We've had enough enquiries to start our own driverless assembly carrier: a low truck that drives itself between workstations, with a scissor lift and a tray that swivels so fitters can reach all round the job. We'll build about 40 a year, to order, a few at a time for different customers. Aim for a mid-priced machine. We're a steel fabrication and machining shop, so there's no money for dies or moulds, and I'd rather buy in drives, lifting gear and electronics.

It carries 500 kg, and customers can keep the load's centre within 150 mm of the swivel axis. Their fixtures rest on two lengthwise bearing lines 820 mm apart and at least 1.5 m long, with an open tray between for loose parts. Those lines must come down to 750 mm or lower, go up to at least 1,100 mm, and have at least 500 mm of travel, in 15 s or less. Expect 80 full lifts a shift, with charging at the stations. One person turns the load by hand, up to crosswise either way, and it has to hold there and at some angles between.

Keep it within 2.9 m long and 1.15 m wide with the tray lengthwise, and under 800 kg empty so a small forklift can move it. It runs indoors in the dry on 24 V, follows magnetic tape at 0.4 m/s or better, and has to creep sideways into bays with an operator guiding it. Floors are up to 5 mm out of flat under the wheels, with 2% slopes. Each station has a floor socket for a 30 mm pin, 30 mm deep, to locate the carrier. People share the aisles, so work to ISO 3691-4. The load must also come down safely if the power fails.

**Design reasoning**

## What the load asks

- **Lift:** 500 kg plus an estimated 225 kg of tray, platform and half the arms is 7.1 kN.
- **Travel:** at the brief's limit of 800 kg empty, gross mass is 1,300 kg. Rolling resistance and slope, at 2% each, take 510 N.
- **Offset:** 150 mm at 500 kg puts 736 N m on the swivel.
- **Height:** bearing lines at 750 mm leave little room for wheels, scissor, swivel and tray stacked up. This decides the layout.

## Getting the load low enough

| Choice | Taken | Alternative | Why it loses |
|---|---|---|---|
| Lift's place | in a tub between the wheels, floor top at 36 mm | on a deck over the 230 mm wheel pods | lines rise 194 mm, from 638 to 832 |
| Scissor | one stage, 900 mm arms | two stages of 450 mm arms | no lower, and the raised platform stands on 450 × cos 57° = 245 mm instead of 490 |
| Lift power | hydraulic cylinder | electric screw | 36 kN at 13 mm/s is 470 W; a self-holding screw at 35% efficiency draws 1.3 kW |
| Drive | two steered wheels in opposite corners, two castors | two fixed wheels steered by speed difference | cannot creep sideways |

The arms swing from 10° to 57°: 900 × (sin 57° − sin 10°) = 598 mm of lift. The lines run from 638 to 1,237 mm.

## A cylinder that starts nearly flat

Pinned between the two arm frames, the cylinder gives 5 mm of rise per millimetre of stroke when closed. It therefore needs 7.1 × 5 = 36 kN. A 70 mm bore does that at 93 bar, and the relief valve opens at 115. A 60 mm bore would need 127 bar. The pack's 3 l/min moves the rod at 13 mm/s, so the 161 mm stroke takes 12.4 s.

A check valve holds the load and a hose-burst valve guards the port. A pull knob in the nose opens the lowering valve without power, and the lift stops when it is let go. Two pins dropped through the guard bars prop the lift for maintenance.

Raised, the rollers stand 43 mm behind the swivel axis and carry most of the load. With the worst diagonal offset, one takes about 5 kN. On the upper axle it acts 58 mm outside the arm: 5,000 × 58 / 2,650 mm³ = 109 MPa in a 30 mm shaft. A load 150 mm rearward hangs 107 mm beyond the rollers and pulls up on the top pins with 4,905 × 107 / 490 = 1.1 kN, less a little for the platform's weight. The lugs hold it: even one alone, 15 × (60 − 30.2) = 447 mm² beside its bore, would see 2.5 MPa.

## Wheels on an uneven floor

Three wheels are rigid. The front castor is sprung: 1,400 N, 57 N/mm, ±6 mm. With the mass centred, an empty drive keeps 700 × 9.81 / 2 − 1,740 = 1,690 N. Batteries at the rear take some of that from the front drive.

Each hub motor gives 54 N m at a 75 mm radius, so the pair push with 1,440 N against the 510 needed.

The heaviest drive wheel carries 5.8 kN, which the hub unit must be ordered for. Scrubbing a 50 mm tyre on the spot takes about 0.5 × 5,800 × 0.018 = 52 N m, and the gear motor steers with 65. A sideways skid puts 0.5 × 5.8 kN × 188 mm = 545 N m on the steering bearing. With the wheel's thrust and side force that is about 18 kN equivalent, against 29.5 kN static.

## Turning and holding the tray

A crossed roller ring carries the tray. The 736 N m and the load come to 2 × 736 / 0.2275 + 0.44 × 4,905 = 8.6 kN equivalent, against 173 kN static. A sprung plunger drops into a hole every 30° from −90° to +90°. If someone leans on the tray's end with 300 N, the plunger sees 300 × 920 / 155 = 1.8 kN. Hydraulic dampers catch the tray 6° before its end stops, which lie 1° past the last holes.

The rails stand outside the tray, on cross profiles slung beneath it. The worst post brings 1.8 kN. An 8 mm strap takes this to the tray's webs: 2,100 N × 82 mm / 970 mm³ = 178 MPa alone, and about 67 MPa acting with the 5 mm flat welded above it.

With the tray crosswise, 500 kg set more than about 0.78 m out would tip the carrier (700 × 325 / 500 + 325 = 780 mm, with the castor trailing inward). A stop near each end of both rails therefore holds the fixture lengthwise. It is a 20 mm yoke, bolted into the rail's lower slot, with horns 25 mm above the rail. The stops stand 1,510 mm apart for a 1.5 m fixture, and are set to each customer's own. Braking on a slope brings each (500 × 2 + 98) / 2 = 550 N, which pulls its M8 bolt with 550 × 62 / 10 = 3.4 kN. Sideways the stops don't hold: the fixture needs cheeks beside the rails, and the order must say so. A 300 mm circle must be painted on the centre plate to mark where the load's centre must lie; it isn't in the model yet.

## Forty a year without dies

| Pieces | Material | Process | What it asks of the shape |
|---|---|---|---|
| Tub, platform, box, tray | S235, 4–8 mm | laser, brake | open channels and angles, with separate end plates |
| Decks, pod tops, lid | S235, 3–4 mm | turret punch | tread embossed one lozenge at a time |
| Scissor arms, fork plates, lugs, rail stops | S355, 12–20 mm | laser, weld, bore | arm bores finished in line after welding |
| Pins, rollers | C45 | turn, harden, grind | 30 mm pivots throughout |
| Axles | hardened shaft steel | cut, groove | plain shaft, a circlip at each end |
| Steering gear, pinion | C45, 42CrMo4 | turn, hob | module 2, 82 and 18 teeth |
| Front pin | C45 | turn, mill | bayonet slot in its side |
| Rails, posts, cross profiles | 6063-T6 | saw, drill | bought sections, cut to length for an order |
| Floor sweepers | acetal | laser | flat, slotted for height |

Welded widths vary, so shim packs beside the scissor's pivots are made up from 0 to 8 mm at assembly.

Bought: hub drives, gear motors, castors, bearings, cylinder, power pack, dampers, skirt, scanners, safety controller and batteries.

## Cables that must move

Each drive's cables form a U that rolls between a drum on the fork and the pod's wall, so ±90° of steering doesn't twist them. The platform's lead is a coil that stacks in a cup sunk into the far track. The main harness runs inside the hollow roller tracks.

## Locating and people

At a station the front pin is pressed down 60 mm and turned into a catch, which leaves it 23 mm deep in the socket. Sensors allow travel only with the pin up, the lift low and the tray lengthwise.

A scanner at each end covers the path. From 0.5 m/s, 0.17 s of delay and braking at 2 m/s² take 147 mm. With 250 mm for scanner error and a foot, that is about 400 mm inside a 600 mm field.

With the lift down, the platform's stop buttons are only 332 mm above the floor. A fifth button therefore sits at 900 mm on a mast at the rear, where a standing person can reach it. The mast is a length of the tracks' 80 × 60 tube, welded to the battery box's far side above the scanner's beam. It stands 1,290 mm from the swivel axis and the tray reaches 970. A load may reach 1,290 − 120 = 1,170, which leaves room for an arm between load and mast as the tray is turned, and the order must say so. If someone leans on it with 300 N, the strap at its foot sees 300 × 695 / 10,000 mm³ = 21 MPa.

## Assembly and service

1. Weld and coat the chassis and frames.
2. Lift in the drives and castors from below.
3. Fit the power pack, switches and sensors in the tub.
4. Pin up the scissor with its cylinder, lower it in and fit the guard bars.
5. Add platform, swivel, tray and rails.
6. Fit nose, electrics and batteries, then bleed and test.

Batteries and controls lie under one lid with two knobs. Wheel units drop out after four screws in the pod's top, once their cables are freed.

## Check against the brief

| Target | Result | Verdict |
|---|---|---|
| 500 kg within 150 mm | 36 kN needed, 42 rated | met for the cylinder; frames and wheels need a proof-load test |
| Lines ≤750, ≥1,100, travel ≥500 mm | 638, 1,237, 598 | met |
| Lines 820 apart, ≥1.5 m | 820, 1.51 m between the stops | met |
| Lift ≤15 s | 12.4 s at rated flow | to be tested |
| 80 lifts a shift | about 160 of 1,440 Wh at 60% efficiency | energy for the lifts met; wear and travel use to be tested; floor contacts, fused at 25 A, need at least 16 min to return the 160 Wh, and the stations' chargers have yet to be specified |
| Crosswise both ways, by hand | ±90°, held every 30° | angles met; effort to be tested |
| ≤2.9 × 1.15 m | 2.61 × 1.01 m | met |
| Under 800 kg, moved by forklift | 700 kg estimated, 30 mm under the tub | to be weighed; too low for forks, so pockets or lifting points must be added |
| ≥0.4 m/s, sideways creep | 0.5 and 0.1 m/s | speed met; tape following, by a guide sensor at each end, to be tested; creeping needs a plug-in pendant, which is still to be chosen |
| 5 mm floor, 2% slope | ±6 mm, 1,440 N | travel and thrust met; grip to be tested |
| Floor socket | 23 mm deep latched, 25 while latching, of 30 | depth met; stopping within the 3 mm lead on the pin's tip to be tested |
| Indoors, 24 V | IP20, 24 V | met |
| Lowering without power | pull knob | to be tested |
| ISO 3691-4 | see below | missed as it stands |
| Mid-priced | – | not costed |

Weak spots, not yet cured in the model that follows, and what must change before release:

- The flanks have no scanner. Sideways travel is limited to 0.1 m/s with an enabling switch held. Contact edges along both flanks must stop the drives, within the 1.15 m limit and clear of the pedals. They must yield at least 0.17 × 100 + 100² / 4,000 = 20 mm after contact. Still to be worked out are their carriers between the pods, the gap for a foot at the pedals, and their way into the safety controller, whose sockets are all taken. The edges and the mast's button need settling in the safety assessment.
- A forklift can't get its forks under the chassis, which is 30 mm above the floor. Fork pockets or lifting points must be added.

design.py (build123d, millimetres) builds the pieces and their assembly, and ends with product, the parts list, where each made piece names the folder of its shop programs. Its other words: bodies: what moves as one, the first standing still; joins: how the copies of a body hold; joints: a tree, each at 0 in the pose drawn; stops: copies that meet at the end of a range; loops: pins that close a linkage; couples: gears, screws, belts and cables; followers: pushed along until they touch; rolls: how it runs on the floor; springs: their two ends; cables: drawn only; order: each copy with the way it comes from, and how far; show: about six seconds of the product at work; along: threaded on before the wire is fixed; planet: wheels on a carrier; digs: goes into the ground; carries: the load of its use; yearly: how many are made in a year; spec: the ratings, loads, sizes and flows of such a product; drives: what moves each axis; tools: tool points with their payload; unit: two parts of one bought reducer or screw. Part 1 of 7:

FILE: design.py
"""Guided assembly carrier with a hydraulic scissor lift and a swivelling tray. +x is the bumper end."""

import functools
import math

from build123d import *


UP, DOWN, FRONT, REAR, FAR, NEAR = (0, 0, 1), (0, 0, -1), (1, 0, 0), (-1, 0, 0), (0, 1, 0), (0, -1, 0)
STANDING = (Align.CENTER, Align.CENTER, Align.MIN)
HANGING = (Align.CENTER, Align.CENTER, Align.MAX)
SIDES = (-1, 1)
CLEARANCE = {3: 3.4, 4: 4.5, 5: 5.5, 6: 6.6, 8: 9, 10: 11, 12: 13.5}
PITCH = {3: 0.5, 4: 0.7, 5: 0.8, 6: 1, 8: 1.25, 10: 1.5, 12: 1.75, 22: 1.5}
WELD_GAP, TAP_ROOM = 0.1, 5


def sin(degrees):
    return math.sin(math.radians(degrees))


def cos(degrees):
    return math.cos(math.radians(degrees))


def polar(radius, degrees, centre=(0, 0)):
    return (centre[0] + radius * cos(degrees), centre[1] + radius * sin(degrees))


def ring_of(diameter, count, start=0):
    return [polar(diameter / 2, start + 360 * k / count) for k in range(count)]


def corners(along, across):
    return [(i * along / 2, j * across / 2) for i in SIDES for j in SIDES]


def tangent(point, centre, radius, side):
    """Where a line from the point touches the circle."""
    dx, dy = point[0] - centre[0], point[1] - centre[1]
    return polar(radius, math.degrees(math.atan2(dy, dx) + side * math.acos(radius / math.hypot(dx, dy))), centre)


def at(origin, z=UP, x=None):
    return Location(Plane(origin=origin, x_dir=x or (FAR if abs(z[0]) == 1 else UP if z[0] else FRONT), z_dir=z))


def upright(start, end, height):
    """A plate that stands on the line from start to end, with its thickness to the right."""
    dx, dy = end[0] - start[0], end[1] - start[1]
    return at((*start, height), (dy, -dx, 0), (dx, dy, 0))


def point(place, *local):
    return tuple((place * Pos(*local)).position)


def way(place, local):
    return tuple((place * Pos(*local)).position - place.position)


# Tub
GROUND = 30  # underside of the chassis
TUB_L, TUB_W, TUB_T, TUB_BEND, RIM = 996, 532, 6, 8, 200
TUB_INSIDE = TUB_L - 2 * TUB_T
TUB_FLOOR = GROUND + TUB_T
TAPE_W, TAPE_T = 20, 2
TRACK_Y, TRACK_W, TRACK_H, TRACK_WALL, TRACK_R = 218, 60, 80, 4, 8
STRIP_T = 10
DUCT_Z, DUCT_D = TUB_FLOOR + TRACK_H / 2, 40  # the harness runs inside the tracks
GLAND_Y, GLAND_Z = 80, 62  # cable ways in the tub's ends
GROMMET_WALL, GROMMET_LIP = 3, 2
PEDAL_X, PEDAL_CABLE_D, TRACK_WAY_D = -10, 20, 32
COIL_X, COIL_D, COIL_WAY_D = 100, 7, 40  # the platform's coiled cable stands in a cup that is sunk into the far track
CUP_D, CUP_BORE, CUP_FOOT, CUP_FLOOR, CUP_TOP, CUP_MOUTH, CUP_FLARE = 38, 32, 90, 98, 300, 44, 15
CUP_FLANGE, CUP_SCREWS, CUP_NUT, CUP_NUT_SEAT, CUP_PLAY = (76, 48, 5), 60, (15, 3), 4, 0.4
HOSE_D, HOSE_Y, PUMP_LANE, LEAD_D, LEAD_LANE = 12, 179, -76, 5, -100  # along the tub's floor; the pump's cable is as thick as the hose
CLIP_W, CLIP_T, CLIP_BEND, CLIP_REACH, CLIP_END = 10, 1.2, 1, 8, 13  # P-clips; screw and end from the cable's side
CLIP_SHUT = 2 * CLIP_T + 0.2
HOSE_CLIPS = [(x, y, side) for y, side, row in ((HOSE_Y, -1, (-130, 110)), (PUMP_LANE, 1, (-300, -20))) for x in row]  # side: where the screw lies
LEAD_CLIPS = [(x, y, -1) for y, row in ((GLAND_Y, (-300, -40)), (LEAD_LANE, (-200,))) for x in row]
CLIP_SCREWS = [(x, y + side * (d / 2 + CLIP_REACH)) for clips, d in ((HOSE_CLIPS, HOSE_D), (LEAD_CLIPS, LEAD_D)) for x, y, side in clips]

# Pods, decks and ribs
POD_X, POD_Y, POD_D, POD_T, POD_TOP = 745, 353, 305, 5, 230
POD_R = POD_D / 2
POD_LID_T, POD_DISC_T, POD_BOLTS = 3, 15, 80
POD_SEAT = POD_TOP - POD_LID_T - POD_DISC_T
POD_SINK_D, POD_SINK = 18, 7.5
POD_EYE_D = 70
HAND_HOLE_D, HAND_HOLE_Z = 65, 98
POD_CABLE_D, POD_CABLE_Z, POD_WAYS = 44, 62, (101, 79)  # degrees from +x, for the travel and the steering cable
SHIELD_R, SHIELD_T, SHIELD_H = 139.5, 3, 90  # behind a drive's hand hole
SHIELD_W = 2 * math.sqrt((POD_R - POD_T) ** 2 - (SHIELD_R + SHIELD_T) ** 2)
SHELF_R, SHELF_T, SHELF_FROM, SHELF_SPAN, WALL_CLIP = 131, 6, 116, 120, 128  # radius and degrees
SHELF_TOP = GROUND + SHELF_T
POD_SEAM = 30  # degrees from +x, under the deck
DECK, DECK_T = 148, 4
NOSE_X, NOSE_T, NOSE_W, NOSE_TOP = 1140, 8, 410, 205
APRON_T, APRON_ANGLE, APRON_OFFSET = 6, 42, 154
APRON_H = DECK - DECK_T - GROUND
APRON_RUN = math.sqrt(POD_R**2 - (APRON_OFFSET - APRON_T) ** 2)
APRON_DX = APRON_OFFSET * sin(APRON_ANGLE) + APRON_RUN * cos(APRON_ANGLE)
APRON_Y = POD_Y + APRON_OFFSET * cos(APRON_ANGLE) - APRON_RUN * sin(APRON_ANGLE)
SIDE_APRON_L = (APRON_Y - TUB_W / 2 - APRON_T * cos(APRON_ANGLE)) / sin(APRON_ANGLE)
APRON_MITRE = APRON_T / math.tan(math.radians(APRON_ANGLE))
NOSE_APRON_L = (NOSE_X - POD_X - APRON_DX) / cos(APRON_ANGLE)
PAD_T, PAD_H, PAD_Z, PAD_SCREW_Z, PAD_SLOT = 12, 70, 5, 48, (26, 8.5)
SIDE_PAD_L, SIDE_PAD_SCREWS, NOSE_PAD_L, NOSE_PAD_SCREWS = 250, 136, 350, 248
RIB_T, RIB_H = 8, 49
STRUT_Y = 250
STRUT_L = POD_X - math.sqrt(POD_R**2 - (POD_Y - STRUT_Y - RIB_T) ** 2) - TUB_L / 2
TREAD_L, TREAD_W, TREAD_H, TREAD_PITCH = 18, 4, 1.5, 32  # the tread is embossed on the turret
BUMPER_L, BUMPER_W, BUMPER_H, BUMPER_SCREWS, BUMPER_SCREW_Z = 74, 372, 77, 240, 178
BUMPER_CABLE, BUMPER_WAY_D = (70, 136), 14  # y and z
HANGERS, DRIVE_HANGER, PULL_HANGER, HANGER_W = [(820, 70), (700, 135)], (640, -135), (820, -100), 60  # for the cables under the front deck
BRACKET_SCREWS, BRACKET_SCREW_Z = 340, (60, 122)
BRACKET_T, BRACKET_BEND, BRACKET_W, BRACKET_H, BRACKET_D, BRACKET_Z = 6, 6, 364, 92, 215, 42
BRACKET_ARM, BRACKET_STRIP = 24, 80
SENSOR_X, SENSOR_L, SENSOR_H, JUNCTION_X = 987, 32, 25, 942  # a guide sensor lies as far behind the middle
GUIDE_W, GUIDE_SCREWS, READER_Y, READER_W, READER_SCREWS = 170, 140, 135, 70, 44
NOSE_LAMP, NOSE_STOP = (110, 74), (295, 98)  # y and z; along the far apron and z
NOSE_PULL, PULL_TRAVEL = (-95, 84), 10  # y and z; it opens the lowering valve from 220 mm beyond the tray's reach
SCANNER_W, SCANNER_H, SCANNER_BASE, SCANNER_Z, SCANNER_OUT, SCANNER_EAR = 80, 86, 50, 39, 5, 5  # half sunk in the nose plate and the box's rear wall
SCANNER_HOLES = [(side * 48, SCANNER_Z + z) for side in SIDES for z in (12, 38)]
SCANNER_WINDOW, SCANNER_MIDDLE = (SCANNER_W + 2, SCANNER_H + 2), SCANNER_Z + SCANNER_H / 2

# Front pin
TOW_X, TOW_TRAVEL, TOW_TURN, TOW_CATCH = 1055, 60, 40, 2
SLEEVE_D, SLEEVE_FOOT, SLEEVE_TOP, SLEEVE_FLOOR = 70, 40, 273, 48
SLEEVE_BORE, SLEEVE_GUIDE = 46, 30.5
# Pressed down and turned, the pin latches in its bayonet slot with the tip 23 mm deep in a station's floor socket. Its sensor sees the shoulder, and bars travel, before the tip reaches the floor.
TOW_D, TOW_TIP_D, TOW_TIP, TOW_LEAD, TOW_STEP, TOW_TOP = 44.94, 30, 35, 3, 155, 356
TOW_SENSOR_Z, TOW_SENSOR_L, TOW_SENSOR_GAP = 130, 45, 0.8  # M12 x 1, set by its thread and locked; it is assured to 3.2, and the spring passes at 5.3
TOW_BUSH = (45, 50, 20)  # wrapped bush
TOW_SCREW_Z, TOW_SLOT_W, TOW_SLOT_DEEP, TOW_LEG_DEEP = 243, 8.4, 5, 6.5
TOW_SPRING_D, TOW_SPRING_WIRE, TOW_SPRING_COILS, TOW_SPRING_FREE = 36, 2.3, 11.5, 215  # 0.65 N/mm: 70 N lift the 54 N pin, and 55 N press it home
TOW_CAP_D, TOW_CAP_H, TOW_COLLAR_D, TOW_COLLAR_H, TOW_THREAD = 85, 60, 56, 12, 30

# Rear box and hood
BOX_REAR, BOX_FRONT, BOX_W, BOX_T, BOX_BEND, BOX_TOP = -1342, -671, 552, 4, 4, 262
BOX_FLOOR_T, LID_T = 6, 4
BOX_FLOOR = GROUND + BOX_FLOOR_T
BOX_SIDE_END = -POD_X - math.sqrt(POD_R**2 - (POD_Y - BOX_W / 2) ** 2)
BOX_FRONT_W = 2 * (POD_Y - math.sqrt(POD_R**2 - (POD_X + BOX_FRONT - BOX_T) ** 2))
BOX_DRAIN = (-1180, 150, 8)  # x, z, diameter
BOX_WAYS, BOX_WAY_Z, BOX_WAY_D = (-160, -80, 0, 80, 160), 112, 44
SOCKET_WAY, SOCKET_WAY_D = (-118, 76), 20  # y, z
PANEL_HOLE, PANEL_Z = 22.3, 205  # ISO 22 mm panel holes
PANEL_Y = {"lamp": -180, "pendant": -75, "stop": 0, "key": 75, "aerial": 180}  # on the rear wall
# The mast, of the tracks' tube, brings a stop button within a standing person's reach. It begins above the scanner's beam, and stands 320 mm beyond the tray's reach
MAST_X, MAST_Y, MAST_FOOT, MAST_L, MAST_STOP_Z = BOX_REAR + TRACK_H / 2, (BOX_W + TRACK_W) / 2, 150, 800, 900
MAST_LEAD, MAST_GAP, MAST_STRAP, MAST_STRAP_TOP = (-1312, 232), 2, (116, 100, 6), 255  # x and z of the lead's way; gap to the lid
VENT_START = math.degrees(math.atan2(POD_X + BOX_SIDE_END, POD_Y - BOX_W / 2 + BOX_T))
VENT_END = math.degrees(math.asin((POD_X + BOX_FRONT - BOX_T) / (POD_R + BOX_T)))
VENT_H, VENT_SLOTS, VENT_W, VENT_SLOT_H, VENT_STEP, VENT_FIRST = 40, 9, 6, 20, 4.5, 14
KNOB_X, KNOB_Y, KNOB_D, KNOB_H = -700, 135, 30, 22
LEDGE_W, LEDGE_L, LEDGE_T = 42, 320, 8
TAB_L, TAB_W = 20, 50
COWL_T, COWL_H, FRONT_HOLE = 2, 72, (-32, 198, 8)  # y, z, diameter
COWL_WAY = (0, 240, 24)  # it lets the batteries' gas out under the cowl
LIP_X, LIP_L, LIP_H = BOX_REAR + BOX_T + BOX_BEND, BOX_W - 2 * BOX_T - 2, 20
HANDLE_X, HANDLE_W, HANDLE_H, HANDLE_D, HANDLE_BEND = -745, 95, 22, 8, 10
ISOLATOR_X, ISOLATOR_D, ISOLATOR_SCREWS = -615, 44, 80
SOCKET_AT = (-627, -98)
HOOD_L, HOOD_D, HOOD_T, HOOD_BEND, HOOD_TOP, HOOD_LIP = 292, 158, 5, 6, 158, 6
HOOD_FLOOR = GROUND + HOOD_T
PEDAL_PITCH, PEDAL_D, PEDAL_Y, PEDAL_TRAVEL, PEDAL_SCREWS = 132, 80, -372, 4, 190

# Electrics in the box
BATTERY_X, BATTERY, BATTERY_R = -1180, (168, 260, 178), 6
BATTERY_Y = BATTERY[1] / 2
LINER_T, FRAME_RIM, FRAME_T = 2, 10, 8  # foam tape 3 thick, squeezed to 2, takes up what the cases differ
TERMINAL_X, TERMINAL_Y, TERMINAL_D, TERMINAL_H, BOOT_GRIP = 55, 95, 18, 14, 0.6
POWER_D = 11  # 25 mm2
CLAMP_L, CLAMP_W, CLAMP_T, CLAMP_SCREWS = 226, 30, 6, 200
CONTROL_REAR, CONTROL_STEP, CONTROL_FRONT, CONTROL_W, CONTROL_NEAR, CONTROL_FAR = -1052, -872, -722, 476, -190, 120
CONTROL_T, CONTROL_SPACER = 6, 8
CONTROL_TOP = BOX_FLOOR + CONTROL_SPACER + CONTROL_T
CONTROL_FEET = [(x, side * y) for x, y in ((-1042, 65), (-733, 93)) for side in SIDES]
FLANGE_T, FLANGE_L = 4, 14
AMPLIFIER, CONTROLLER, RELAY, CONTACTOR, FUSE, DISTRIBUTOR = (140, 96, 46), (110, 80, 46), (140, 60, 60), (64, 46, 66), (110, 34, 32), (140, 40, 36)
CHARGE_RELAY, JUNCTION = (64, 36, 40), (120, 30, 22)
REAR_ROW, FRONT_ROW = -960, -795
MODULES = {
    "front amplifier": (REAR_ROW, -185, AMPLIFIER), "switched": (REAR_ROW, -100, DISTRIBUTOR), "relay": (REAR_ROW, -28, RELAY),
    "controller": (REAR_ROW, 45, CONTROLLER), "live": (REAR_ROW, 112, DISTRIBUTOR), "rear amplifier": (REAR_ROW, 185, AMPLIFIER),
    "fuse": (FRONT_ROW, -170, FUSE), "second contactor": (FRONT_ROW, -122, CONTACTOR), "first contactor": (FRONT_ROW, -58, CONTACTOR),
    "charge relay": (FRONT_ROW, 95, CHARGE_RELAY)}
BOARD_AT, BOARD_L, BOARD_W, BOARD_T, BOARD_INSET, STANDOFF_D, STANDOFF_H = (FRONT_ROW, 20), 110, 80, 1.6, 5, 4.2, 12
BOARD_HOLES = corners(BOARD_L - 2 * BOARD_INSET, BOARD_W - 2 * BOARD_INSET)
BOARD_PLUGS = {"supply": (36, -31), "pedals": (16, -31), "top": (-6, -31), "bottom": (-28, -31), "link": (-30, 31), "lamp": (-4, 31), "coils": (24, 31)}
BOARD_Z = CONTROL_TOP - CONTROL_T + STANDOFF_H
CONTACTS_X, CONTACTS_SCREWS, CONTACTS_WAY_D = -1072, 120, 20

# Steered drive units and castors
WHEEL_D, WHEEL_W, WHEEL_HUB_D, WHEEL_RATIO = 150, 50, 116, 45
MOTOR_D, MOTOR_PCD, MOTOR_END, BRAKE_END, ENCODER_END = 86, 99, 82, 108, 122
LEG_Y, LEG_W, FORK_T, FORK_Z, LEG_NOTCH = 36, 124, 12, 165, (14, 12)
FORK_L, FORK_W, FORK_BACK, FORK_EAR = 108, 148, 30, 32
# Cables for continuous flexing at 7.5 diameters. Travel: a bunch of three 4 mm2 cores and a screened lead for brake and encoder. Steering: a hybrid cable, 0.75 mm2.
TRAVEL_D, CORE_D, STEER_D = 13, 5.3, 7
LOOM_X, LOOM_Y, LOOM_CLIP = 42, 102, 68  # their lanes under the fork's plate, well clear of the tyre
FORK_CLIPS = [(-LOOM_CLIP, LOOM_Y, TRAVEL_D, NEAR), (LOOM_CLIP, LOOM_Y, STEER_D, NEAR), (LOOM_X, -35, STEER_D, FRONT), (LOOM_X, 22, STEER_D, FRONT)]  # toward the screw
LOOP_AT = 180  # each cable's U rolls between the fork's drum and the pod's wall, 45 degrees either way from here
DRUM_R, DRUM_T, DRUM_FOOT, DRUM_TOP, DRUM_NOTCH_Z = 128, 2, 31, 208, 146
DRUM_GAP, DRUM_NOTCHES, DRUM_NOTCH = 22, (134, 205), 21  # degrees: the gap at the gear motor; from its middle to each notch, and their width
SPOKE_ANGLES, SPOKE_SCREW_R, SPOKE_W, SPOKE_T = (-42, 25, 155, 222), 76, 11, 4
DRUM_SCREWS = [polar(SPOKE_SCREW_R, angle) for angle in SPOKE_ANGLES]
GUSSET_T, GUSSET_L, GUSSET_H, GUSSET_X = 8, 38, 46, 52
STEER_BEARING = dict(bore=55, outside=120, width=15, track=85, roller=6, count=8, inner_pcd=65, thread=5, outer_pcd=105, sink_d=9.5, sink=5.4)
STEER_PHASE = 22.5
HUB_D, HUB_T, HUB_BORE, HUB_PILOT, HUB_SPIGOT = 78, 4, 38, 46, 5
BEARING_Z = FORK_Z + FORK_T + HUB_T
MODULE, GEAR_TEETH, PINION_TEETH, BACKLASH = 2, 82, 18, 0.15
GEAR_T, GEAR_BORE, GEAR_RECESS = 18, 92, 2
GEAR_Z = POD_SEAT - GEAR_T
PINION_Y = -MODULE * (GEAR_TEETH + PINION_TEETH) / 2
PINION_Z, PINION_HUB_D, PINION_HUB_H, PINION_FACE, PINION_BORE, KEY_W, KEY_TOP, KEY_L = 186, 26, 8, 16, 14, 5, 9.3, 20
STEER_MOTOR_D, STEER_MOTOR_L, STEER_MOTOR_PILOT, STEER_MOTOR_PCD = 56, 125, 36, 46
STEER_NOSE = 20  # it holds the output bearing 17 mm from the teeth's middle: 107 MPa of bending at the peak of 1690 N
STEER_RANGE, STEER_STOP_R, STEER_STOP_ANGLE, STEER_PEG_D, STEER_PEG_H = 90, 70, 103, 14, 14
CASTOR_D, CASTOR_W, CASTOR_TRAIL, CASTOR_PLATE, CASTOR_RACE, CASTOR_FORK_T, CASTOR_AXLE = 160, 50, 55, (115, 115, 15), 92, 6, 20
# Both drives and the rear castor are rigid. The front castor is sprung, 1400 N and 57 N/mm, so each drive keeps 1250 N or more on a floor 6 mm out of plane.
SWING_X, SWING_TRAVEL, SWING_PIN_X, SWING_PIN_D, SWING_CHEEK = 45, 6, -5, 12, -26
CASTOR_SPRING_D, CASTOR_SPRING_WIRE, CASTOR_SPRING_Y, CASTOR_SPRING_Z = 38, 5, 63, 98

# Scissor
ARM_L, ARM_T, RAISED, CLOSED = 900, 20, 57, 10
ARM_EYE, ARM_TOE, ARM_KNEE, ARM_HEEL, ARM_BLEND = 32, 42, (195, 110), (740, -76), 40
PIN_D, PIN_FIT, BUSH_D = 30, 0.04, 34
WASHER_D, WASHER_T, WASHER_GAP = 50, 1.5, 2
# A pack of shim rings beside each thrust washer and under each circlip is made up from 0 to 8 mm at assembly: welded widths hold 2, and plate may be 1.3 over.
SHIM = (30.1, 42, 4)
SIDE_GAP = WASHER_GAP + SHIM[2]
LUG_T, LUG_R, BOSS_D, BOSS_T = 15, 30, 70, 6
LUG_BORE = PIN_D + 0.2  # base and top lugs are bored loose and welded in pairs on a mandrel; this takes up what the welds pull
PIVOT_GRIP, CENTRE_GRIP, CLEVIS_GRIP = 2 * (LUG_T + SIDE_GAP) + ARM_T, 2 * ARM_T + BOSS_T + SIDE_GAP + WASHER_GAP, 2 * (LUG_T + WASHER_GAP) + ARM_T
PIN_HEAD_D, PIN_HEAD_T, PIN_END, PIN_PLAY = 40, 5, 4, 0.6
GREASE_THREAD, GREASE_D, GREASE_Z = 10, 3, 8  # from the centre pin's nipple to its bush
GROOVE_D, GROOVE_W, CIRCLIP_T = 28.6, 1.6, 1.5  # DIN 471, 30 x 1.5
INNER_Y = 130  # inside face of the inner arms
OUTER_Y = INNER_Y + ARM_T + BOSS_T + SIDE_GAP
ROLLER_D, ROLLER_W, ROLLER_Y, ROLLER_PLAY = 70, 30, 193, 0.3
NECK_D, NECK_BORE, ROLLER_L = 44, 30.5, 51  # the roller's neck runs under the guard bar
AXLE_L, COLLAR_D = 508, 45
AXLE_GROOVE = ROLLER_Y + ROLLER_L + ROLLER_PLAY + SHIM[2]
SHORT_COLLAR, LONG_COLLAR = ROLLER_Y - ROLLER_PLAY - OUTER_Y - ARM_T, ROLLER_Y - ROLLER_PLAY - INNER_Y - ARM_T
LUG_REACH = ROLLER_D / 2 + STRIP_T
TRACK_TOP = TUB_FLOOR + TRACK_H + STRIP_T
PIVOT_X, PIVOT_Z = TUB_INSIDE / 2 - LUG_REACH, TRACK_TOP + ROLLER_D / 2
ROLLER_X, TOP_Z = PIVOT_X - ARM_L * cos(RAISED), PIVOT_Z + ARM_L * sin(RAISED)
LIFT_TRAVEL = ARM_L * (sin(RAISED) - sin(CLOSED))
BASE_PIN, ROD_PIN, DRIFT_D = (843, 10), (556, 34), 35  # in the outer and in the inner arms
TIE_HOLE = (826, -40, 14)
TUBE, TUBE_WALL, TUBE_R, TUBE_VENT, TOP_TUBE = 50, 6, 9, 6, (68, 8)
FOOT, FOOT_WALL, FOOT_R, FOOT_X = 60, 8, 16, 905  # the tube round the lower axle, on which the cylinder stands
EDGE_END = tangent(ARM_KNEE, (ARM_L, 0), ARM_TOE, -1)
EDGE_ANGLE = math.degrees(math.atan2(EDGE_END[1] - ARM_KNEE[1], EDGE_END[0] - ARM_KNEE[0]))
LOWER_WEB_T, LOWER_WEB_FROM, LOWER_WEB_L = 8, 12, 135
UPPER_WEB_T, UPPER_WEB_FROM, UPPER_WEB_L = 15, 170, 275
WEB_HOLE_X, WEB_HOLE_PITCH, WEB_HOLE_D, WEB_WINDOW = 45, 75, 14, 60
ROD_ALONG = (ROD_PIN[0] - ARM_KNEE[0]) * cos(EDGE_ANGLE) + (ROD_PIN[1] - ARM_KNEE[1]) * sin(EDGE_ANGLE)
ROD_DEPTH = (ROD_PIN[0] - ARM_KNEE[0]) * sin(EDGE_ANGLE) - (ROD_PIN[1] - ARM_KNEE[1]) * cos(EDGE_ANGLE) - UPPER_WEB_T
CLEVIS_R, CLEVIS_HEEL, CLEVIS_Y = 27, 48, ARM_T / 2 + WASHER_GAP
WEB_RIB_T, WEB_RIB_H = 20, 45  # it leads the rod's thrust from the lugs to both arms
GUARD, GUARD_H, GUARD_R, GUARD_Y, GUARD_GAP, GUARD_FROM, GUARD_L = 20, 15, 2, 238, 1, -490, 552
GUARD_POSTS = (-478, 0)  # the down stops land over them
POST_H, POST_THREAD = ROLLER_D / 2 + NECK_D / 2 + GUARD_GAP, 25
GUARD_TOP = TRACK_TOP + POST_H + GUARD_H
SERVICE_D, SERVICE_HOLE, SERVICE_L, SERVICE_HEAD_D, SERVICE_HEAD_H = 11.8, 12.2, 80, 22, 14
SERVICE_X = (-100, 40)  # propping and stowed
# The outer arm's toe runs over the rollers of both limit switches and presses them 3.5 mm at most: they trip at 1.5 and bottom at 6.
# The front one stops the pump with the axle 5 mm short of its end and the roller 24 mm clear of the service pin; the rear one is on over the last 80 mm down.
LIMIT_X, LIMIT_Y, LIMIT_W, LIMIT_SCREWS, LIMIT_SET = (ROLLER_X + 9, PIVOT_X - ARM_L * cos(CLOSED) + 5), -170, 30, 64, 8
LIMIT_L, LIMIT_H, LIMIT_STEM, LIMIT_ROLLER, LIMIT_TRAVEL, LIMIT_PRESS = 36, 66, 10, 12, 6, 3.5
LIMIT_TOP = PIVOT_Z - ARM_TOE + LIMIT_PRESS
LIMIT_PRESSED = (math.sqrt((ARM_TOE + LIMIT_ROLLER / 2) ** 2 - (LIMIT_X[0] - ROLLER_X) ** 2) - ARM_TOE - LIMIT_ROLLER / 2 + LIMIT_PRESS, 0)
LOW_AT, LOW_W, LOW_H, LOW_SCREWS = (-450, -134), 40, 81, 54  # the lift's safety sensor: the foot tube passes 10 mm over it in the last 90 mm down
LOW_HOLES = [(LOW_AT[0] + side * LOW_SCREWS / 2, LOW_AT[1]) for side in SIDES]
PACK_SCREWS = [(260, 25), (335, 25)]  # two M10


def inner_frame(angle):
    return at((PIVOT_X, 0, PIVOT_Z), FAR, (-cos(angle), 0, sin(angle)))


def outer_frame(angle):
    return at((PIVOT_X, 0, PIVOT_Z + ARM_L * sin(angle)), NEAR, (-cos(angle), 0, -sin(angle)))


def cylinder_span(angle):
    return Vector(point(inner_frame(angle), *ROD_PIN, 0)) - Vector(point(outer_frame(angle), *BASE_PIN, 0))


# Cylinder 70/40 x 165, fully out
BORE_D, BARREL_D, ROD_D, EYE_D, EYE_W, PISTON_L, FULL_STROKE = 70, 82, 40, 60, 22, 26, 165
BARREL_FROM, BARREL_CAP, GLAND_L, PORT_Y = 38, 16, 26, 104
PORT_Z = BARREL_FROM + BARREL_CAP / 2  # the port lies in the cap and opens under the piston
PORT_D, PORT_PITCH, PORT_FACE, PORT_THREAD = 13.16, 1.337, 47, 9  # G1/4
CYLINDER_L = cylinder_span(RAISED).length
STROKE = CYLINDER_L - cylinder_span(CLOSED).length

# Platform, skirt, slewing ring and lock
PLATFORM_T, PLATFORM_BEND, PLATFORM_H = 8, 10, 55
PLATFORM = TOP_Z + LUG_REACH + PLATFORM_T
DOUBLER_L, DOUBLER_W, DOUBLER_T = 340, 236, 12
SKIRT_CLOTH, SKIRT_L, SKIRT_W, SKIRT_DEPTH, SKIRT_PLEATS, SKIRT_PITCH, SKIRT_DROP, SKIRT_HEM, SKIRT_SEAM = 1.5, 1100, 604, 31, 12, 6, 124, 12, 10
BAND_H, BAND_T, BAND_DROP = 34, 3, 38
SIDE_BAND_SCREWS, END_BAND_SCREWS = (-440, 0, 440), (-180, 180)
SIDE_STOP_X = 400  # a stop button in each flange, near the pivot, where the flange is little bent
RESET_X, TOP_JUNCTION_X, TRUNK_CLIP_X = 355, 252, 129  # the reset button is in the far flange, outside both scanners' fields
STOP_LANE, STOP_CLIPS, SWIVEL_CLIPS = 335, (-185, -20, 130, 190), (-150, 0, 110)  # leads cross the arms clipped tight under the platform
HEM_TAB, HEM_PLAY = (60, 24), 1.5
SLEW_BEARING = dict(bore=160, outside=295, width=35, track=227.5, roller=14, count=12, inner_pcd=184, thread=10, outer_pcd=270, sink_d=17.5, sink=10.8)
SLEW_PHASE, SEAT_T, INNER_SEAT_BORE, INNER_SEAT_D, OUTER_SEAT_BORE = 15, 2, 120, 212, 243
SEAT_PILOT, SEAT_FIT = 4, 0.1  # both seats are faced and piloted after welding
SWIVEL, INDEX_RANGE, INDEX_STEP = -30, 90, 30
SWIVEL_RANGE = INDEX_RANGE + 1  # the stops lie just beyond the last holes
TABLE_Z = 2 * SEAT_T + SLEW_BEARING["width"]
TABLE, TABLE_T, TABLE_R = 336, 15, 30
INDEX_D, INDEX_T, INDEX_H, INDEX_HOLE = 320, 10, 36, 16.5
SHROUD_D, SHROUD_T, SHROUD_H, SHROUD_GAP = 332, 3, 36, 10  # the gap, in degrees, passes the plunger
# The striker meets a damper 6 degrees before each end. The loaded tray, pushed to 0.5 m/s at its end, brings 35 J: 2 kN over the stroke, 35 MPa in the bracket.
STRIKER, STRIKER_H, STRIKER_R, STRIKER_ANGLE, STRIKER_EAR = 30, 35, 205, 145, 28
DAMPER_D, DAMPER_L, DAMPER_ROD, DAMPER_STROKE, DAMPER_OUT, DAMPER_Z, DAMPER_NUT = 25, 118, 12, 23, 22, 19.5, (30, 8)  # M25 x 1.5
DAMPER_BRACKET, DAMPER_BRACKET_AT, DAMPER_HOLE = (50, 37, 12), 30, 25.5  # behind the stop collar's face
SWIVEL_SENSOR, SWIVEL_SENSOR_TAIL, SWIVEL_SENSOR_GAP = (26, 40, 26), (30, 32, 10), 4  # it faces the striker when the tray lies lengthwise
STOP_D, STOP_H = 20, 35
CENTRE_L, CENTRE_W, CENTRE_T, CENTRE_BOLTS = 350, 470, 12, 240
LOCK_Z, LOCK_X, LOCK_L, LOCK_Y, LOCK_W, LOCK_H = 19, 172, 130, -32, 100, 36
LOCK_BORE, LOCK_BORE_L, LOCK_GUIDE, LOCK_THREAD = 24, 108, 16, 18
LOCK_SCREWS = [(192, 50), (282, 50), (237, -21)]
LOCK_SIGHT = (33, 14)  # from the block's face, diameter
PLUNGER_PLAY, PLUNGER_NOSE, PLUNGER_BODY, PLUNGER_END, PLUNGER_FLAT = 0.06, 10, 62, 362, 36
LOCK_SPRING_D, LOCK_SPRING_WIRE, LOCK_SPRING_COILS, LOCK_SPRING_FREE = 22, 2, 8, 80
LEVER_AT, LEVER_W, LEVER_T, LEVER_NOSE, LEVER_SWING, LEVER_STOP_R = (350, -96), 30, 10, 125, 10, 50
LEVER_Z = LOCK_Z + 0.5
LEVER_RUN, LEVER_BEND, LEVER_ANGLE, LEVER_NECK, LEVER_TANG, TANG_W = 280, 15, 52, 40, 85, 16
LEVER_BORE, LEVER_SLOT = 16.3, 14
PIVOT_BASE_D, PIVOT_D = 30, 16
GRIP_D, GRIP_L, GLUE_GAP, PUSH_FIT = 30, 92, 0.1, 0.02
BRIDGE_AT, BRIDGE_SCREWS, BRIDGE_H, BRIDGE_LEG, BRIDGE_W, BRIDGE_BAR = (316, -238), 120, 43, 14, 22, 12
REST_X, REST_L, REST_T, REST_H = 305, 60, 10, 18  # under the bridge, it bears a lever that is leant on

# Tray and rails
TRAY_Z = PLATFORM + TABLE_Z + TABLE_T + CENTRE_T
TRAY_L, TRAY_W, TRAY_H, TRAY_T, TRAY_BEND, TRAY_FLANGE = 1846, 470, 78, 5, 6, 55
TRAY_GAP = TRAY_W - 2 * TRAY_FLANGE
TRAY_BOLTS = [(x, side * 197) for side in SIDES for x in (-155, -80, 80, 155)]
END_TOP, END_DIP, END_SHOULDER, END_FOOT, KEEL_SIDE, KEEL_MIDDLE, KEEL_FLAT = 52, 31, 215, -8, 12, 40, 60
END_SLOPE = math.degrees(math.atan2(END_TOP - END_DIP, END_SHOULDER))
END_RELIEF, END_TAB, END_CORNER = 7, 20, 180  # the lower edge stands back between three tabs
END_FLAT_W, CROSS_FLAT_W = 50, 110
STRAP_W, STRAP_T = 100, 8
TRAY_SOCKET, TRAY_SOCKET_H = (40, 60, 4, 8), 32
TRIM_W, TRIM_ROOF, TRIM_LEG = 10, 3, 12
SHORT_TRIM, MIDDLE_TRIM, LONG_TRIM, END_TRIM = (-920, 115), (-755, 275), (-425, 1330), 214  # start and length
PROFILE, PROFILE_CORE, PROFILE_R, PROFILE_VOID = 40, 8.5, 3, (14, 31)
SLOT_MOUTH, SLOT_LIP, SLOT_W, SLOT_SIDE, SLOT_DEEP, SLOT_FLOOR = 8.2, 4.5, 20, 7.5, 12.3, 10.4  # slot 8
ARM_X, CROSS_L, CAP_T = 650, 976, 3
RAIL_SINK_D = 14  # the rail screws' heads lie on the floor of the lower slots
CROSS_BOLTS = [(side * x, side_y * y) for side_y in SIDES for side, x, y in ((-1, PROFILE / 2, 145), (1, PROFILE / 2, 162))]
RAIL_Y, RAIL_L, RAIL_W, RAIL_H, RAIL_WALL, RAIL_FLOOR, RAIL_POST_H = 410, 1730, 46, 50, 5, 15, 160
POST_SCREW_DROP = 20
RAIL_RIM = 2.5  # what the caps leave bare
RAIL_STOP_X, RAIL_STOP_T, RAIL_STOP_HORN, RAIL_STOP_RISE, RAIL_STOP_FOOT, RAIL_STOP_PLAY = 765, 20, 12, 25, 14, 1  # drawn for a fixture 1.5 m long
ANGLE_LEG, ANGLE_W, ANGLE_T, ANGLE_HOLE = 28, 20, 4, 18


# ---------------------------------------------------------------- sketches and features that several pieces share


def pan_section(width, height, radius):
    """An outline that stands on y = 0, with both lower corners rounded."""
    with BuildSketch() as section:
        Rectangle(width, height, align=(Align.CENTER, Align.MIN))
        fillet(section.vertices().group_by(Axis.Y)[0], radius)
    return section.sketch


def channel_section(width, height, wall, bend):
    with BuildSketch() as section:
        add(pan_section(width, height, bend + wall))
        with Locations((0, wall)):
            add(pan_section(width - 2 * wall, height, bend), mode=Mode.SUBTRACT)
    return section.sketch


def angle_section(flange, height, wall, bend):
    """A bent angle with its heel at the origin and its flange toward -x."""
    with BuildSketch() as section:
        with BuildLine():
            FilletPolyline((-flange, 0), (0, 0), (0, height), radius=bend + wall)
            FilletPolyline((-flange, wall), (-wall, wall), (-wall, height), radius=bend)
            Line((-flange, 0), (-flange, wall))
            Line((0, height), (-wall, height))
        make_face()
    return section.sketch


def box_section(width, height, wall, radius):
    with BuildSketch() as section:
        RectangleRounded(width, height, radius)
        RectangleRounded(width - 2 * wall, height - 2 * wall, radius - wall, mode=Mode.SUBTRACT)
    return section.sketch


def lathe_outline(*steps):
    """Half a section through the z axis, from (diameter, z) corners."""
    with BuildSketch(Plane.XZ) as section:
        with BuildLine():
            Polyline(*[(d / 2, z) for d, z in steps], close=True)
        make_face()
    return section.sketch


def ring_steps(bore, outside, length, edge):
    """A plain ring with all four edges broken."""
    return [(bore + 2 * edge, 0), (outside - 2 * edge, 0), (outside, edge), (outside, length - edge), (outside - 2 * edge, length),
            (bore + 2 * edge, length), (bore, length - edge), (bore, edge)]


def rolled_hole(diameter, radius, wall):
    """A round hole of the flat blank as it lies in a rolled wall of that outside radius, toward +x."""
    spread = math.tan(diameter / 2 / (radius - wall / 2) * (1 - (diameter / radius) ** 2 / 50))
    with BuildPart() as hole:
        for x in (0.85 * radius - wall, radius + wall):
            with BuildSketch(Plane.YZ.offset(x)):
                Ellipse(x * spread, diameter / 2)
        loft(ruled=True)
    return hole.part


def tapped_hole(size, depth):
    """A blind tapped hole that goes down from z = 0 and ends in the drill's point."""
    core, drilled = round(size - PITCH[size] + 0.001, 1), depth + TAP_ROOM
    with BuildPart() as hole:
        revolve(lathe_outline((0, 0), (size, 0), (size, -depth), (core, -depth), (core, -drilled), (0, -drilled - 0.3 * core)), Axis.Z)
    return hole.part


def tread_places(outline, keep_clear=None, centre=(0, 0)):
    """The lozenges of the tread, crosswise in turn, wherever the plate has room for one."""
    face = (outline - keep_clear if keep_clear else outline).faces()
    box, rim, places = outline.bounding_box(), Compound(face.edges()), []
    for i in range(math.floor((box.min.X - centre[0]) / TREAD_PITCH), math.ceil((box.max.X - centre[0]) / TREAD_PITCH)):
        for j in range(math.floor((box.min.Y - centre[1]) / TREAD_PITCH), math.ceil((box.max.Y - centre[1]) / TREAD_PITCH)):
            x, y = centre[0] + (i + 0.5) * TREAD_PITCH, centre[1] + (j + 0.5) * TREAD_PITCH
            if any(f.is_inside((x, y, 0)) for f in face) and rim.distance_to((x, y, 0)) > TREAD_L / 2 + 8:
                places.append((x, y, 45 if (i + j) % 2 else 135))
    return places


def tread_plate(outline, thickness, places):
    with BuildPart() as lozenge:
        with BuildSketch():
            Rectangle(TREAD_L + 2 * TREAD_H, TREAD_W + 2 * TREAD_H)
        extrude(amount=TREAD_H, taper=45)
    with BuildPart() as plate:
        extrude(outline, thickness, UP)
        for z, mode in ((thickness, Mode.ADD), (0, Mode.SUBTRACT)):
            add([Location((x, y, z), angle) * lozenge.solid() for x, y, angle in places], clean=False, mode=mode)
    return plate.part


def flat_bar(length, width, thickness, holes=()):
    """From x = 0 and y = 0; holes are (x, y, diameter)."""
    with BuildPart() as bar:
        with BuildSketch():
            Rectangle(length, width, align=Align.MIN)
            for x, y, diameter in holes:
                with Locations((x, y)):
                    Circle(diameter / 2, mode=Mode.SUBTRACT)
        extrude(amount=thickness)
    return bar.part


def gear_outline(teeth):
    """Involute teeth, 20 degrees, the first on +x."""
    pitch = MODULE * teeth / 2
    base, tip, root = pitch * cos(20), pitch + MODULE, pitch - 1.25 * MODULE
    involute = lambda r: math.tan(math.acos(base / r)) - math.acos(base / r)
    half = lambda r: math.degrees((math.pi * MODULE / 2 - BACKLASH) / 2 / pitch + involute(pitch) - involute(max(r, base)))
    flank = [max(base, root), (max(base, root) + tip) / 2, tip]
    edges = []
    for k in range(teeth):
        a = 360 * k / teeth
        for side in SIDES:
            edges.append(Edge.make_three_point_arc(*[polar(r, a + side * half(r)) for r in flank]))
            if base > root:
                edges.append(Edge.make_line(polar(root, a + side * half(root)), polar(base, a + side * half(base))))
        edges.append(Edge.make_three_point_arc(*[polar(tip, a + s * half(tip)) for s in (-1, 0, 1)]))
        edges.append(Edge.make_three_point_arc(*[polar(root, a + b) for b in (half(root), 180 / teeth, 360 / teeth - half(root))]))
    return Face(Wire(edges))


def profile_section():
    """40 x 80 with six slots 8 and two cores that pass an M8 screw; 80 along x."""
    half_slot = [(SLOT_MOUTH / 2, 0), (SLOT_MOUTH / 2, -SLOT_LIP), (SLOT_W / 2, -SLOT_LIP), (SLOT_W / 2, -SLOT_SIDE), (SLOT_FLOOR / 2, -SLOT_DEEP)]
    with BuildSketch() as section:
        RectangleRounded(2 * PROFILE, PROFILE, PROFILE_R)
        Rectangle(*PROFILE_VOID, mode=Mode.SUBTRACT)
        with GridLocations(PROFILE, 0, 2, 1):
            Circle(PROFILE_CORE / 2, mode=Mode.SUBTRACT)
        faces = [Location((x * PROFILE / 2, y * PROFILE / 2), 90 - 90 * y) for x in SIDES for y in SIDES] + [Location((x * PROFILE, 0), -90 * x) for x in SIDES]
        with Locations(*faces):
            Polygon(*reversed(half_slot), *[(-x, y) for x, y in half_slot], align=None, mode=Mode.SUBTRACT)
    return section.sketch


def d_section(inset, floor):
    """The rail's round-topped outline, less inset, from floor upward."""
    radius, shoulder = RAIL_W / 2 - inset, RAIL_H - RAIL_W / 2
    with BuildSketch() as section:
        with BuildLine():
            FilletPolyline((-radius, shoulder), (-radius, floor), (radius, floor), (radius, shoulder), radius=2)
            ThreePointArc((radius, shoulder), (0, shoulder + radius), (-radius, shoulder))
        make_face()
    return section.sketch


def rail_section():
    half_slot = [(SLOT_MOUTH / 2, 0), (SLOT_MOUTH / 2, SLOT_LIP), (SLOT_W / 2, SLOT_LIP), (SLOT_W / 2, SLOT_DEEP + 1)]
    with BuildSketch() as section:
        add(d_section(0, 0))
        add(d_section(RAIL_WALL, RAIL_FLOOR), mode=Mode.SUBTRACT)
        Polygon(*half_slot, *[(-x, y) for x, y in reversed(half_slot)], align=None, mode=Mode.SUBTRACT)
    return section.sketch


def trim_section():
    """Origin on the steel's top edge."""
    with BuildSketch() as section:
        with Locations((0, TRIM_ROOF)):
            Rectangle(TRIM_W, TRIM_ROOF + TRIM_LEG, align=(Align.CENTER, Align.MAX))
        fillet(section.vertices().group_by(Axis.Y)[-1], TRIM_ROOF)
        Rectangle(TRAY_T, TRIM_LEG, align=(Align.CENTER, Align.MAX), mode=Mode.SUBTRACT)
    return section.sketch


# ---------------------------------------------------------------- chassis


def make_tub():
    with BuildPart() as tub:
        extrude(Plane.YZ * channel_section(TUB_W, RIM - GROUND, TUB_T, TUB_BEND), TUB_INSIDE / 2, both=True)
        with Locations(at((PEDAL_X, -TUB_W / 2, DUCT_Z - GROUND), NEAR)):
            Hole(PEDAL_CABLE_D / 2, TUB_T)
        with Locations(*PACK_SCREWS):
            Hole(CLEARANCE[10] / 2, TUB_T)
        with Locations(*[(x + side * LIMIT_SCREWS / 2, LIMIT_Y) for x in LIMIT_X for side in SIDES], *LOW_HOLES):
            Hole(5 / 2, TUB_T)  # M5
        with Locations(*CLIP_SCREWS):
            Hole(4 / 2, TUB_T)  # M4
    return tub.part


TUB_WAYS = [(side * y, z) for y, z in ((TRACK_Y, DUCT_Z), (GLAND_Y, GLAND_Z)) for side in SIDES]


def make_tub_end():
    with BuildPart() as end:
        with BuildSketch():
            add(pan_section(TUB_W, RIM - GROUND, TUB_BEND + TUB_T))
            with Locations(*[(y, z - GROUND) for y, z in TUB_WAYS]):
                Circle(DUCT_D / 2, mode=Mode.SUBTRACT)
        extrude(amount=TUB_T)
    return end.part


def make_track_tube():
    with BuildPart() as tube:
        extrude(Plane.YZ * box_section(TRACK_W, TRACK_H, TRACK_WALL, TRACK_R), TUB_INSIDE / 2, both=True)
        with Locations(at((PEDAL_X, -TRACK_W / 2, 0), NEAR)):
            Hole(TRACK_WAY_D / 2, TRACK_WALL)
    return tube.part


def make_cup_track():
    """The far track, into which the coil's cup is sunk."""
    with BuildPart() as tube:
        extrude(Plane.YZ * box_section(TRACK_W, TRACK_H, TRACK_WALL, TRACK_R), TUB_INSIDE / 2, both=True)
        with Locations((COIL_X, 0, TRACK_H / 2)):
            Hole(COIL_WAY_D / 2, TRACK_WALL)
    return tube.part


STRIP_HOLES = [(TUB_INSIDE / 2 + x, TRACK_W / 2 + GUARD_Y - TRACK_Y) for x in SERVICE_X]
STRIP_WAY = (TUB_INSIDE / 2 + COIL_X, TRACK_W / 2)
STRIP_THREADS = [(STRIP_WAY[0] + side * CUP_SCREWS / 2, STRIP_WAY[1]) for side in SIDES]


def make_lower_strip():
    """A service pin stands in one of its holes."""
    return flat_bar(TUB_INSIDE, TRACK_W, STRIP_T, [(x, y, SERVICE_HOLE) for x, y in STRIP_HOLES])


def make_cup_strip():
    """The far strip, which carries the coil's cup."""
    with BuildPart() as strip:
        add(make_lower_strip())
        with Locations(STRIP_WAY):
            Hole(COIL_WAY_D / 2)
        with Locations(*STRIP_THREADS):
            Hole(4 / 2)  # M4
    return strip.part


def make_coil_cup():
    """The coiled cable stacks in it as the lift comes down; the gland hangs in its floor."""
    wall = CUP_D - CUP_BORE
    with BuildPart() as cup:
        with BuildSketch(Plane.XY.offset(TRACK_TOP)):
            RectangleRounded(*CUP_FLANGE[:2], 10)
            Circle(CUP_BORE / 2, mode=Mode.SUBTRACT)
            with GridLocations(CUP_SCREWS, 0, 2, 1):
                Circle(CLEARANCE[4] / 2, mode=Mode.SUBTRACT)
        extrude(amount=CUP_FLANGE[2])
        revolve(lathe_outline((0, CUP_FOOT), (CUP_D - 2, CUP_FOOT), (CUP_D, CUP_FOOT + 1), (CUP_D, CUP_TOP - CUP_FLARE), (CUP_MOUTH + wall, CUP_TOP),
                              (CUP_MOUTH, CUP_TOP), (CUP_BORE, CUP_TOP - CUP_FLARE), (CUP_BORE, CUP_FLOOR), (0, CUP_FLOOR)), Axis.Z)
        Hole((12 + CUP_PLAY) / 2)  # M12 gland
        with BuildSketch(Plane.XY.offset(CUP_FLOOR)):
            RegularPolygon((CUP_NUT[0] + CUP_PLAY) / 2, 6, major_radius=False)
        extrude(amount=CUP_FOOT + CUP_NUT_SEAT - CUP_FLOOR, mode=Mode.SUBTRACT)  # holds the gland's nut
    return cup.part


def make_upper_strip():
    return flat_bar(GUARD_L, TRACK_W, STRIP_T)


def make_guard_post():
    with BuildPart() as post:
        with BuildSketch():
            RectangleRounded(GUARD, GUARD, GUARD_R)
        extrude(amount=POST_H)
        with Locations((0, 0, POST_H)):
            add(tapped_hole(10, POST_THREAD), mode=Mode.SUBTRACT)
    return post.part


def make_guard_bar():
    """It keeps a roller on its track when the load is off centre."""
    with BuildPart() as bar:
        with BuildSketch(Plane.YZ.offset(GUARD_FROM)):
            RectangleRounded(GUARD, GUARD_H, GUARD_R)
        extrude(amount=GUARD_L)
        for places, diameter in ((GUARD_POSTS, CLEARANCE[10]), (SERVICE_X, SERVICE_HOLE)):
            with Locations(*[(x, 0) for x in places]):
                Hole(diameter / 2, GUARD)
    return bar.part


SERVICE_STEPS = [(0, SERVICE_HEAD_H), (SERVICE_HEAD_D - 2, SERVICE_HEAD_H), (SERVICE_HEAD_D, SERVICE_HEAD_H - 1), (SERVICE_HEAD_D, 0), (SERVICE_D, 0),
                 (SERVICE_D, 2 - SERVICE_L), (SERVICE_D - 3, -SERVICE_L), (0, -SERVICE_L)]


def make_service_pin():
    """Dropped in behind a roller, it props the lift for maintenance."""
    with BuildPart() as pin:
        revolve(lathe_outline(*SERVICE_STEPS), Axis.Z)
    return pin.part


def make_base_lug():
    with BuildPart() as lug:
        with BuildSketch():
            with BuildLine():
                foot = (-2 * LUG_R, TUB_FLOOR - PIVOT_Z)
                touch = tangent(foot, (0, 0), LUG_R, -1)
                Polyline(touch, foot, (LUG_REACH, foot[1]), (LUG_REACH, LUG_R), (0, LUG_R))
                RadiusArc((0, LUG_R), touch, -LUG_R)
            make_face()
            Circle(LUG_BORE / 2, mode=Mode.SUBTRACT)
        extrude(amount=LUG_T)
    return lug.part


POD_HOLES = [(-90, HAND_HOLE_Z, HAND_HOLE_D), *[(angle, POD_CABLE_Z, POD_CABLE_D) for angle in POD_WAYS]]
WALL_CLIPS = [(WALL_CLIP, TRAVEL_D), (180 - WALL_CLIP, STEER_D)]
WALL_THREADS = [at((*polar(POD_R, angle), SHELF_TOP + CLIP_T + d + CLIP_REACH - GROUND), (cos(angle), sin(angle), 0), UP) for angle, d in WALL_CLIPS]


def make_pod_shell():
    with BuildPart() as shell:
        with BuildSketch():
            Circle(POD_R)
            Circle(POD_R - POD_T, mode=Mode.SUBTRACT)
        extrude(amount=POD_TOP - POD_LID_T - GROUND)
        for angle, z, diameter in POD_HOLES:
            with Locations(Location((0, 0, z - GROUND), angle)):
                add(rolled_hole(diameter, POD_R, POD_T), mode=Mode.SUBTRACT)
        with Locations(*WALL_THREADS):
            Hole(4 / 2, POD_T + 1)  # M4
    return shell.part

def make_pod_shield():
    """It keeps fingers in the hand hole from the steering drive, and leaves 5 mm to the wall at most."""
    return flat_bar(SHIELD_W, SHIELD_H, SHIELD_T)


def make_cable_shelf():
    """The fixed run of a drive's cable lies on it; the arc starts on +x."""
    outside = POD_R - POD_T - WELD_GAP
    with BuildPart() as shelf:
        revolve(lathe_outline((2 * SHELF_R, 0), (2 * outside, 0), (2 * outside, SHELF_T), (2 * SHELF_R, SHELF_T)), Axis.Z, SHELF_SPAN)
    return shelf.part


def pod_disc_outline():
    with BuildSketch() as outline:
        Circle(POD_R - POD_T - WELD_GAP)
        Circle(POD_EYE_D / 2, mode=Mode.SUBTRACT)
    return outline.sketch


def make_pod_disc():
    with BuildPart() as disc:
        extrude(pod_disc_outline(), POD_DISC_T)
        with Locations(*[(x, y, POD_DISC_T) for x, y in corners(POD_BOLTS, POD_BOLTS)]):
            CounterBoreHole(CLEARANCE[10] / 2, POD_SINK_D / 2, POD_SINK)
    return disc.part


def pod_top_outline():
    with BuildSketch() as outline:
        Circle(POD_R)
        with Locations(*corners(POD_BOLTS, POD_BOLTS)):
            Circle(POD_SINK_D / 2, mode=Mode.SUBTRACT)
    return outline.sketch


def pod_top_tread():
    return tread_places(pod_top_outline())


def make_pod_top():
    return tread_plate(pod_top_outline(), POD_LID_T, pod_top_tread())


def deck_rim(end):
    """From the tub's corner along the side apron to the pod, on the +y side."""
    on_tub = POD_X - APRON_DX - (APRON_Y - TUB_W / 2) / math.tan(math.radians(APRON_ANGLE))
    rim = [(TUB_L / 2, TUB_W / 2), (on_tub, TUB_W / 2), (POD_X - APRON_DX, APRON_Y), polar(4 * APRON_T, APRON_ANGLE - 90, (POD_X - APRON_DX, APRON_Y))]
    return [(end * x, y) for x, y in rim]


def front_deck_outline():
    pod_corner = (POD_X + APRON_DX, APRON_Y)
    rim = [*deck_rim(1), polar(4 * APRON_T, -90 - APRON_ANGLE, pod_corner), pod_corner, polar(NOSE_APRON_L, -APRON_ANGLE, pod_corner)]
    with BuildSketch() as outline:
        Polygon(*[(x, -y) for x, y in rim], *reversed(rim), align=None)
        with Locations(*[(POD_X, side * POD_Y) for side in SIDES]):
            Circle(POD_R + WELD_GAP, mode=Mode.SUBTRACT)
        with Locations((TOW_X, 0)):
            Circle(SLEEVE_D / 2 + WELD_GAP, mode=Mode.SUBTRACT)
    return outline.sketch


BRACE_ANGLE = math.degrees(math.atan2(POD_Y, POD_X - TOW_X))
BRACE_L = math.hypot(POD_Y, TOW_X - POD_X) - POD_R - SLEEVE_D / 2
CROSS_RIB_L, CENTRE_RIB_L, NOSE_RIB_L = 2 * (POD_Y - POD_R), TOW_X - SLEEVE_D / 2 - POD_X - RIB_T / 2, NOSE_X - TOW_X - SLEEVE_D / 2
RIB_LINES = [((POD_X, POD_R - POD_Y), (POD_X, POD_Y - POD_R)), ((POD_X + RIB_T / 2, 0), (TOW_X - SLEEVE_D / 2, 0)), ((TOW_X + SLEEVE_D / 2, 0), (NOSE_X, 0)),
             *[(polar(SLEEVE_D / 2, side * BRACE_ANGLE, (TOW_X, 0)), polar(SLEEVE_D / 2 + BRACE_L, side * BRACE_ANGLE, (TOW_X, 0))) for side in SIDES]]


def front_deck_tread():
    with BuildSketch() as ribs:
        for start, end in RIB_LINES:
            SlotCenterPoint(((start[0] + end[0]) / 2, (start[1] + end[1]) / 2), end, RIB_T + 4)
    return tread_places(front_deck_outline(), ribs.sketch, (POD_X, 0))


def make_front_deck():
    return tread_plate(front_deck_outline(), DECK_T, front_deck_tread())


def rear_deck_outline():
    rim = [*deck_rim(-1), (BOX_FRONT, POD_Y)]
    with BuildSketch() as outline:
        Polygon(*rim, *[(x, -y) for x, y in reversed(rim)], align=None)
        with Locations(*[(-POD_X, side * POD_Y) for side in SIDES]):
            Circle(POD_R + WELD_GAP, mode=Mode.SUBTRACT)
        with Locations((ISOLATOR_X, 0)):
            Circle(ISOLATOR_D / 2 + 0.5, mode=Mode.SUBTRACT)
        with Locations(SOCKET_AT):
            Circle(PANEL_HOLE / 2, mode=Mode.SUBTRACT)
    return outline.sketch


def rear_deck_tread():
    with BuildSketch() as fittings:
        with Locations((ISOLATOR_X, 0)):
            Rectangle(60, ISOLATOR_SCREWS + 14)
        with Locations(SOCKET_AT):
            Circle(16)
    return tread_places(rear_deck_outline(), fittings.sketch, (-POD_X, 0))


def make_rear_deck():
    with BuildPart() as deck:
        add(tread_plate(rear_deck_outline(), DECK_T, rear_deck_tread()))
        with Locations(*[(ISOLATOR_X, side * ISOLATOR_SCREWS / 2) for side in SIDES]):
            Hole(4 / 2, DECK_T)  # M4
    return deck.part


def pad_holes(length, screws):
    return [((length + side * screws) / 2, PAD_SCREW_Z - GROUND) for side in SIDES]
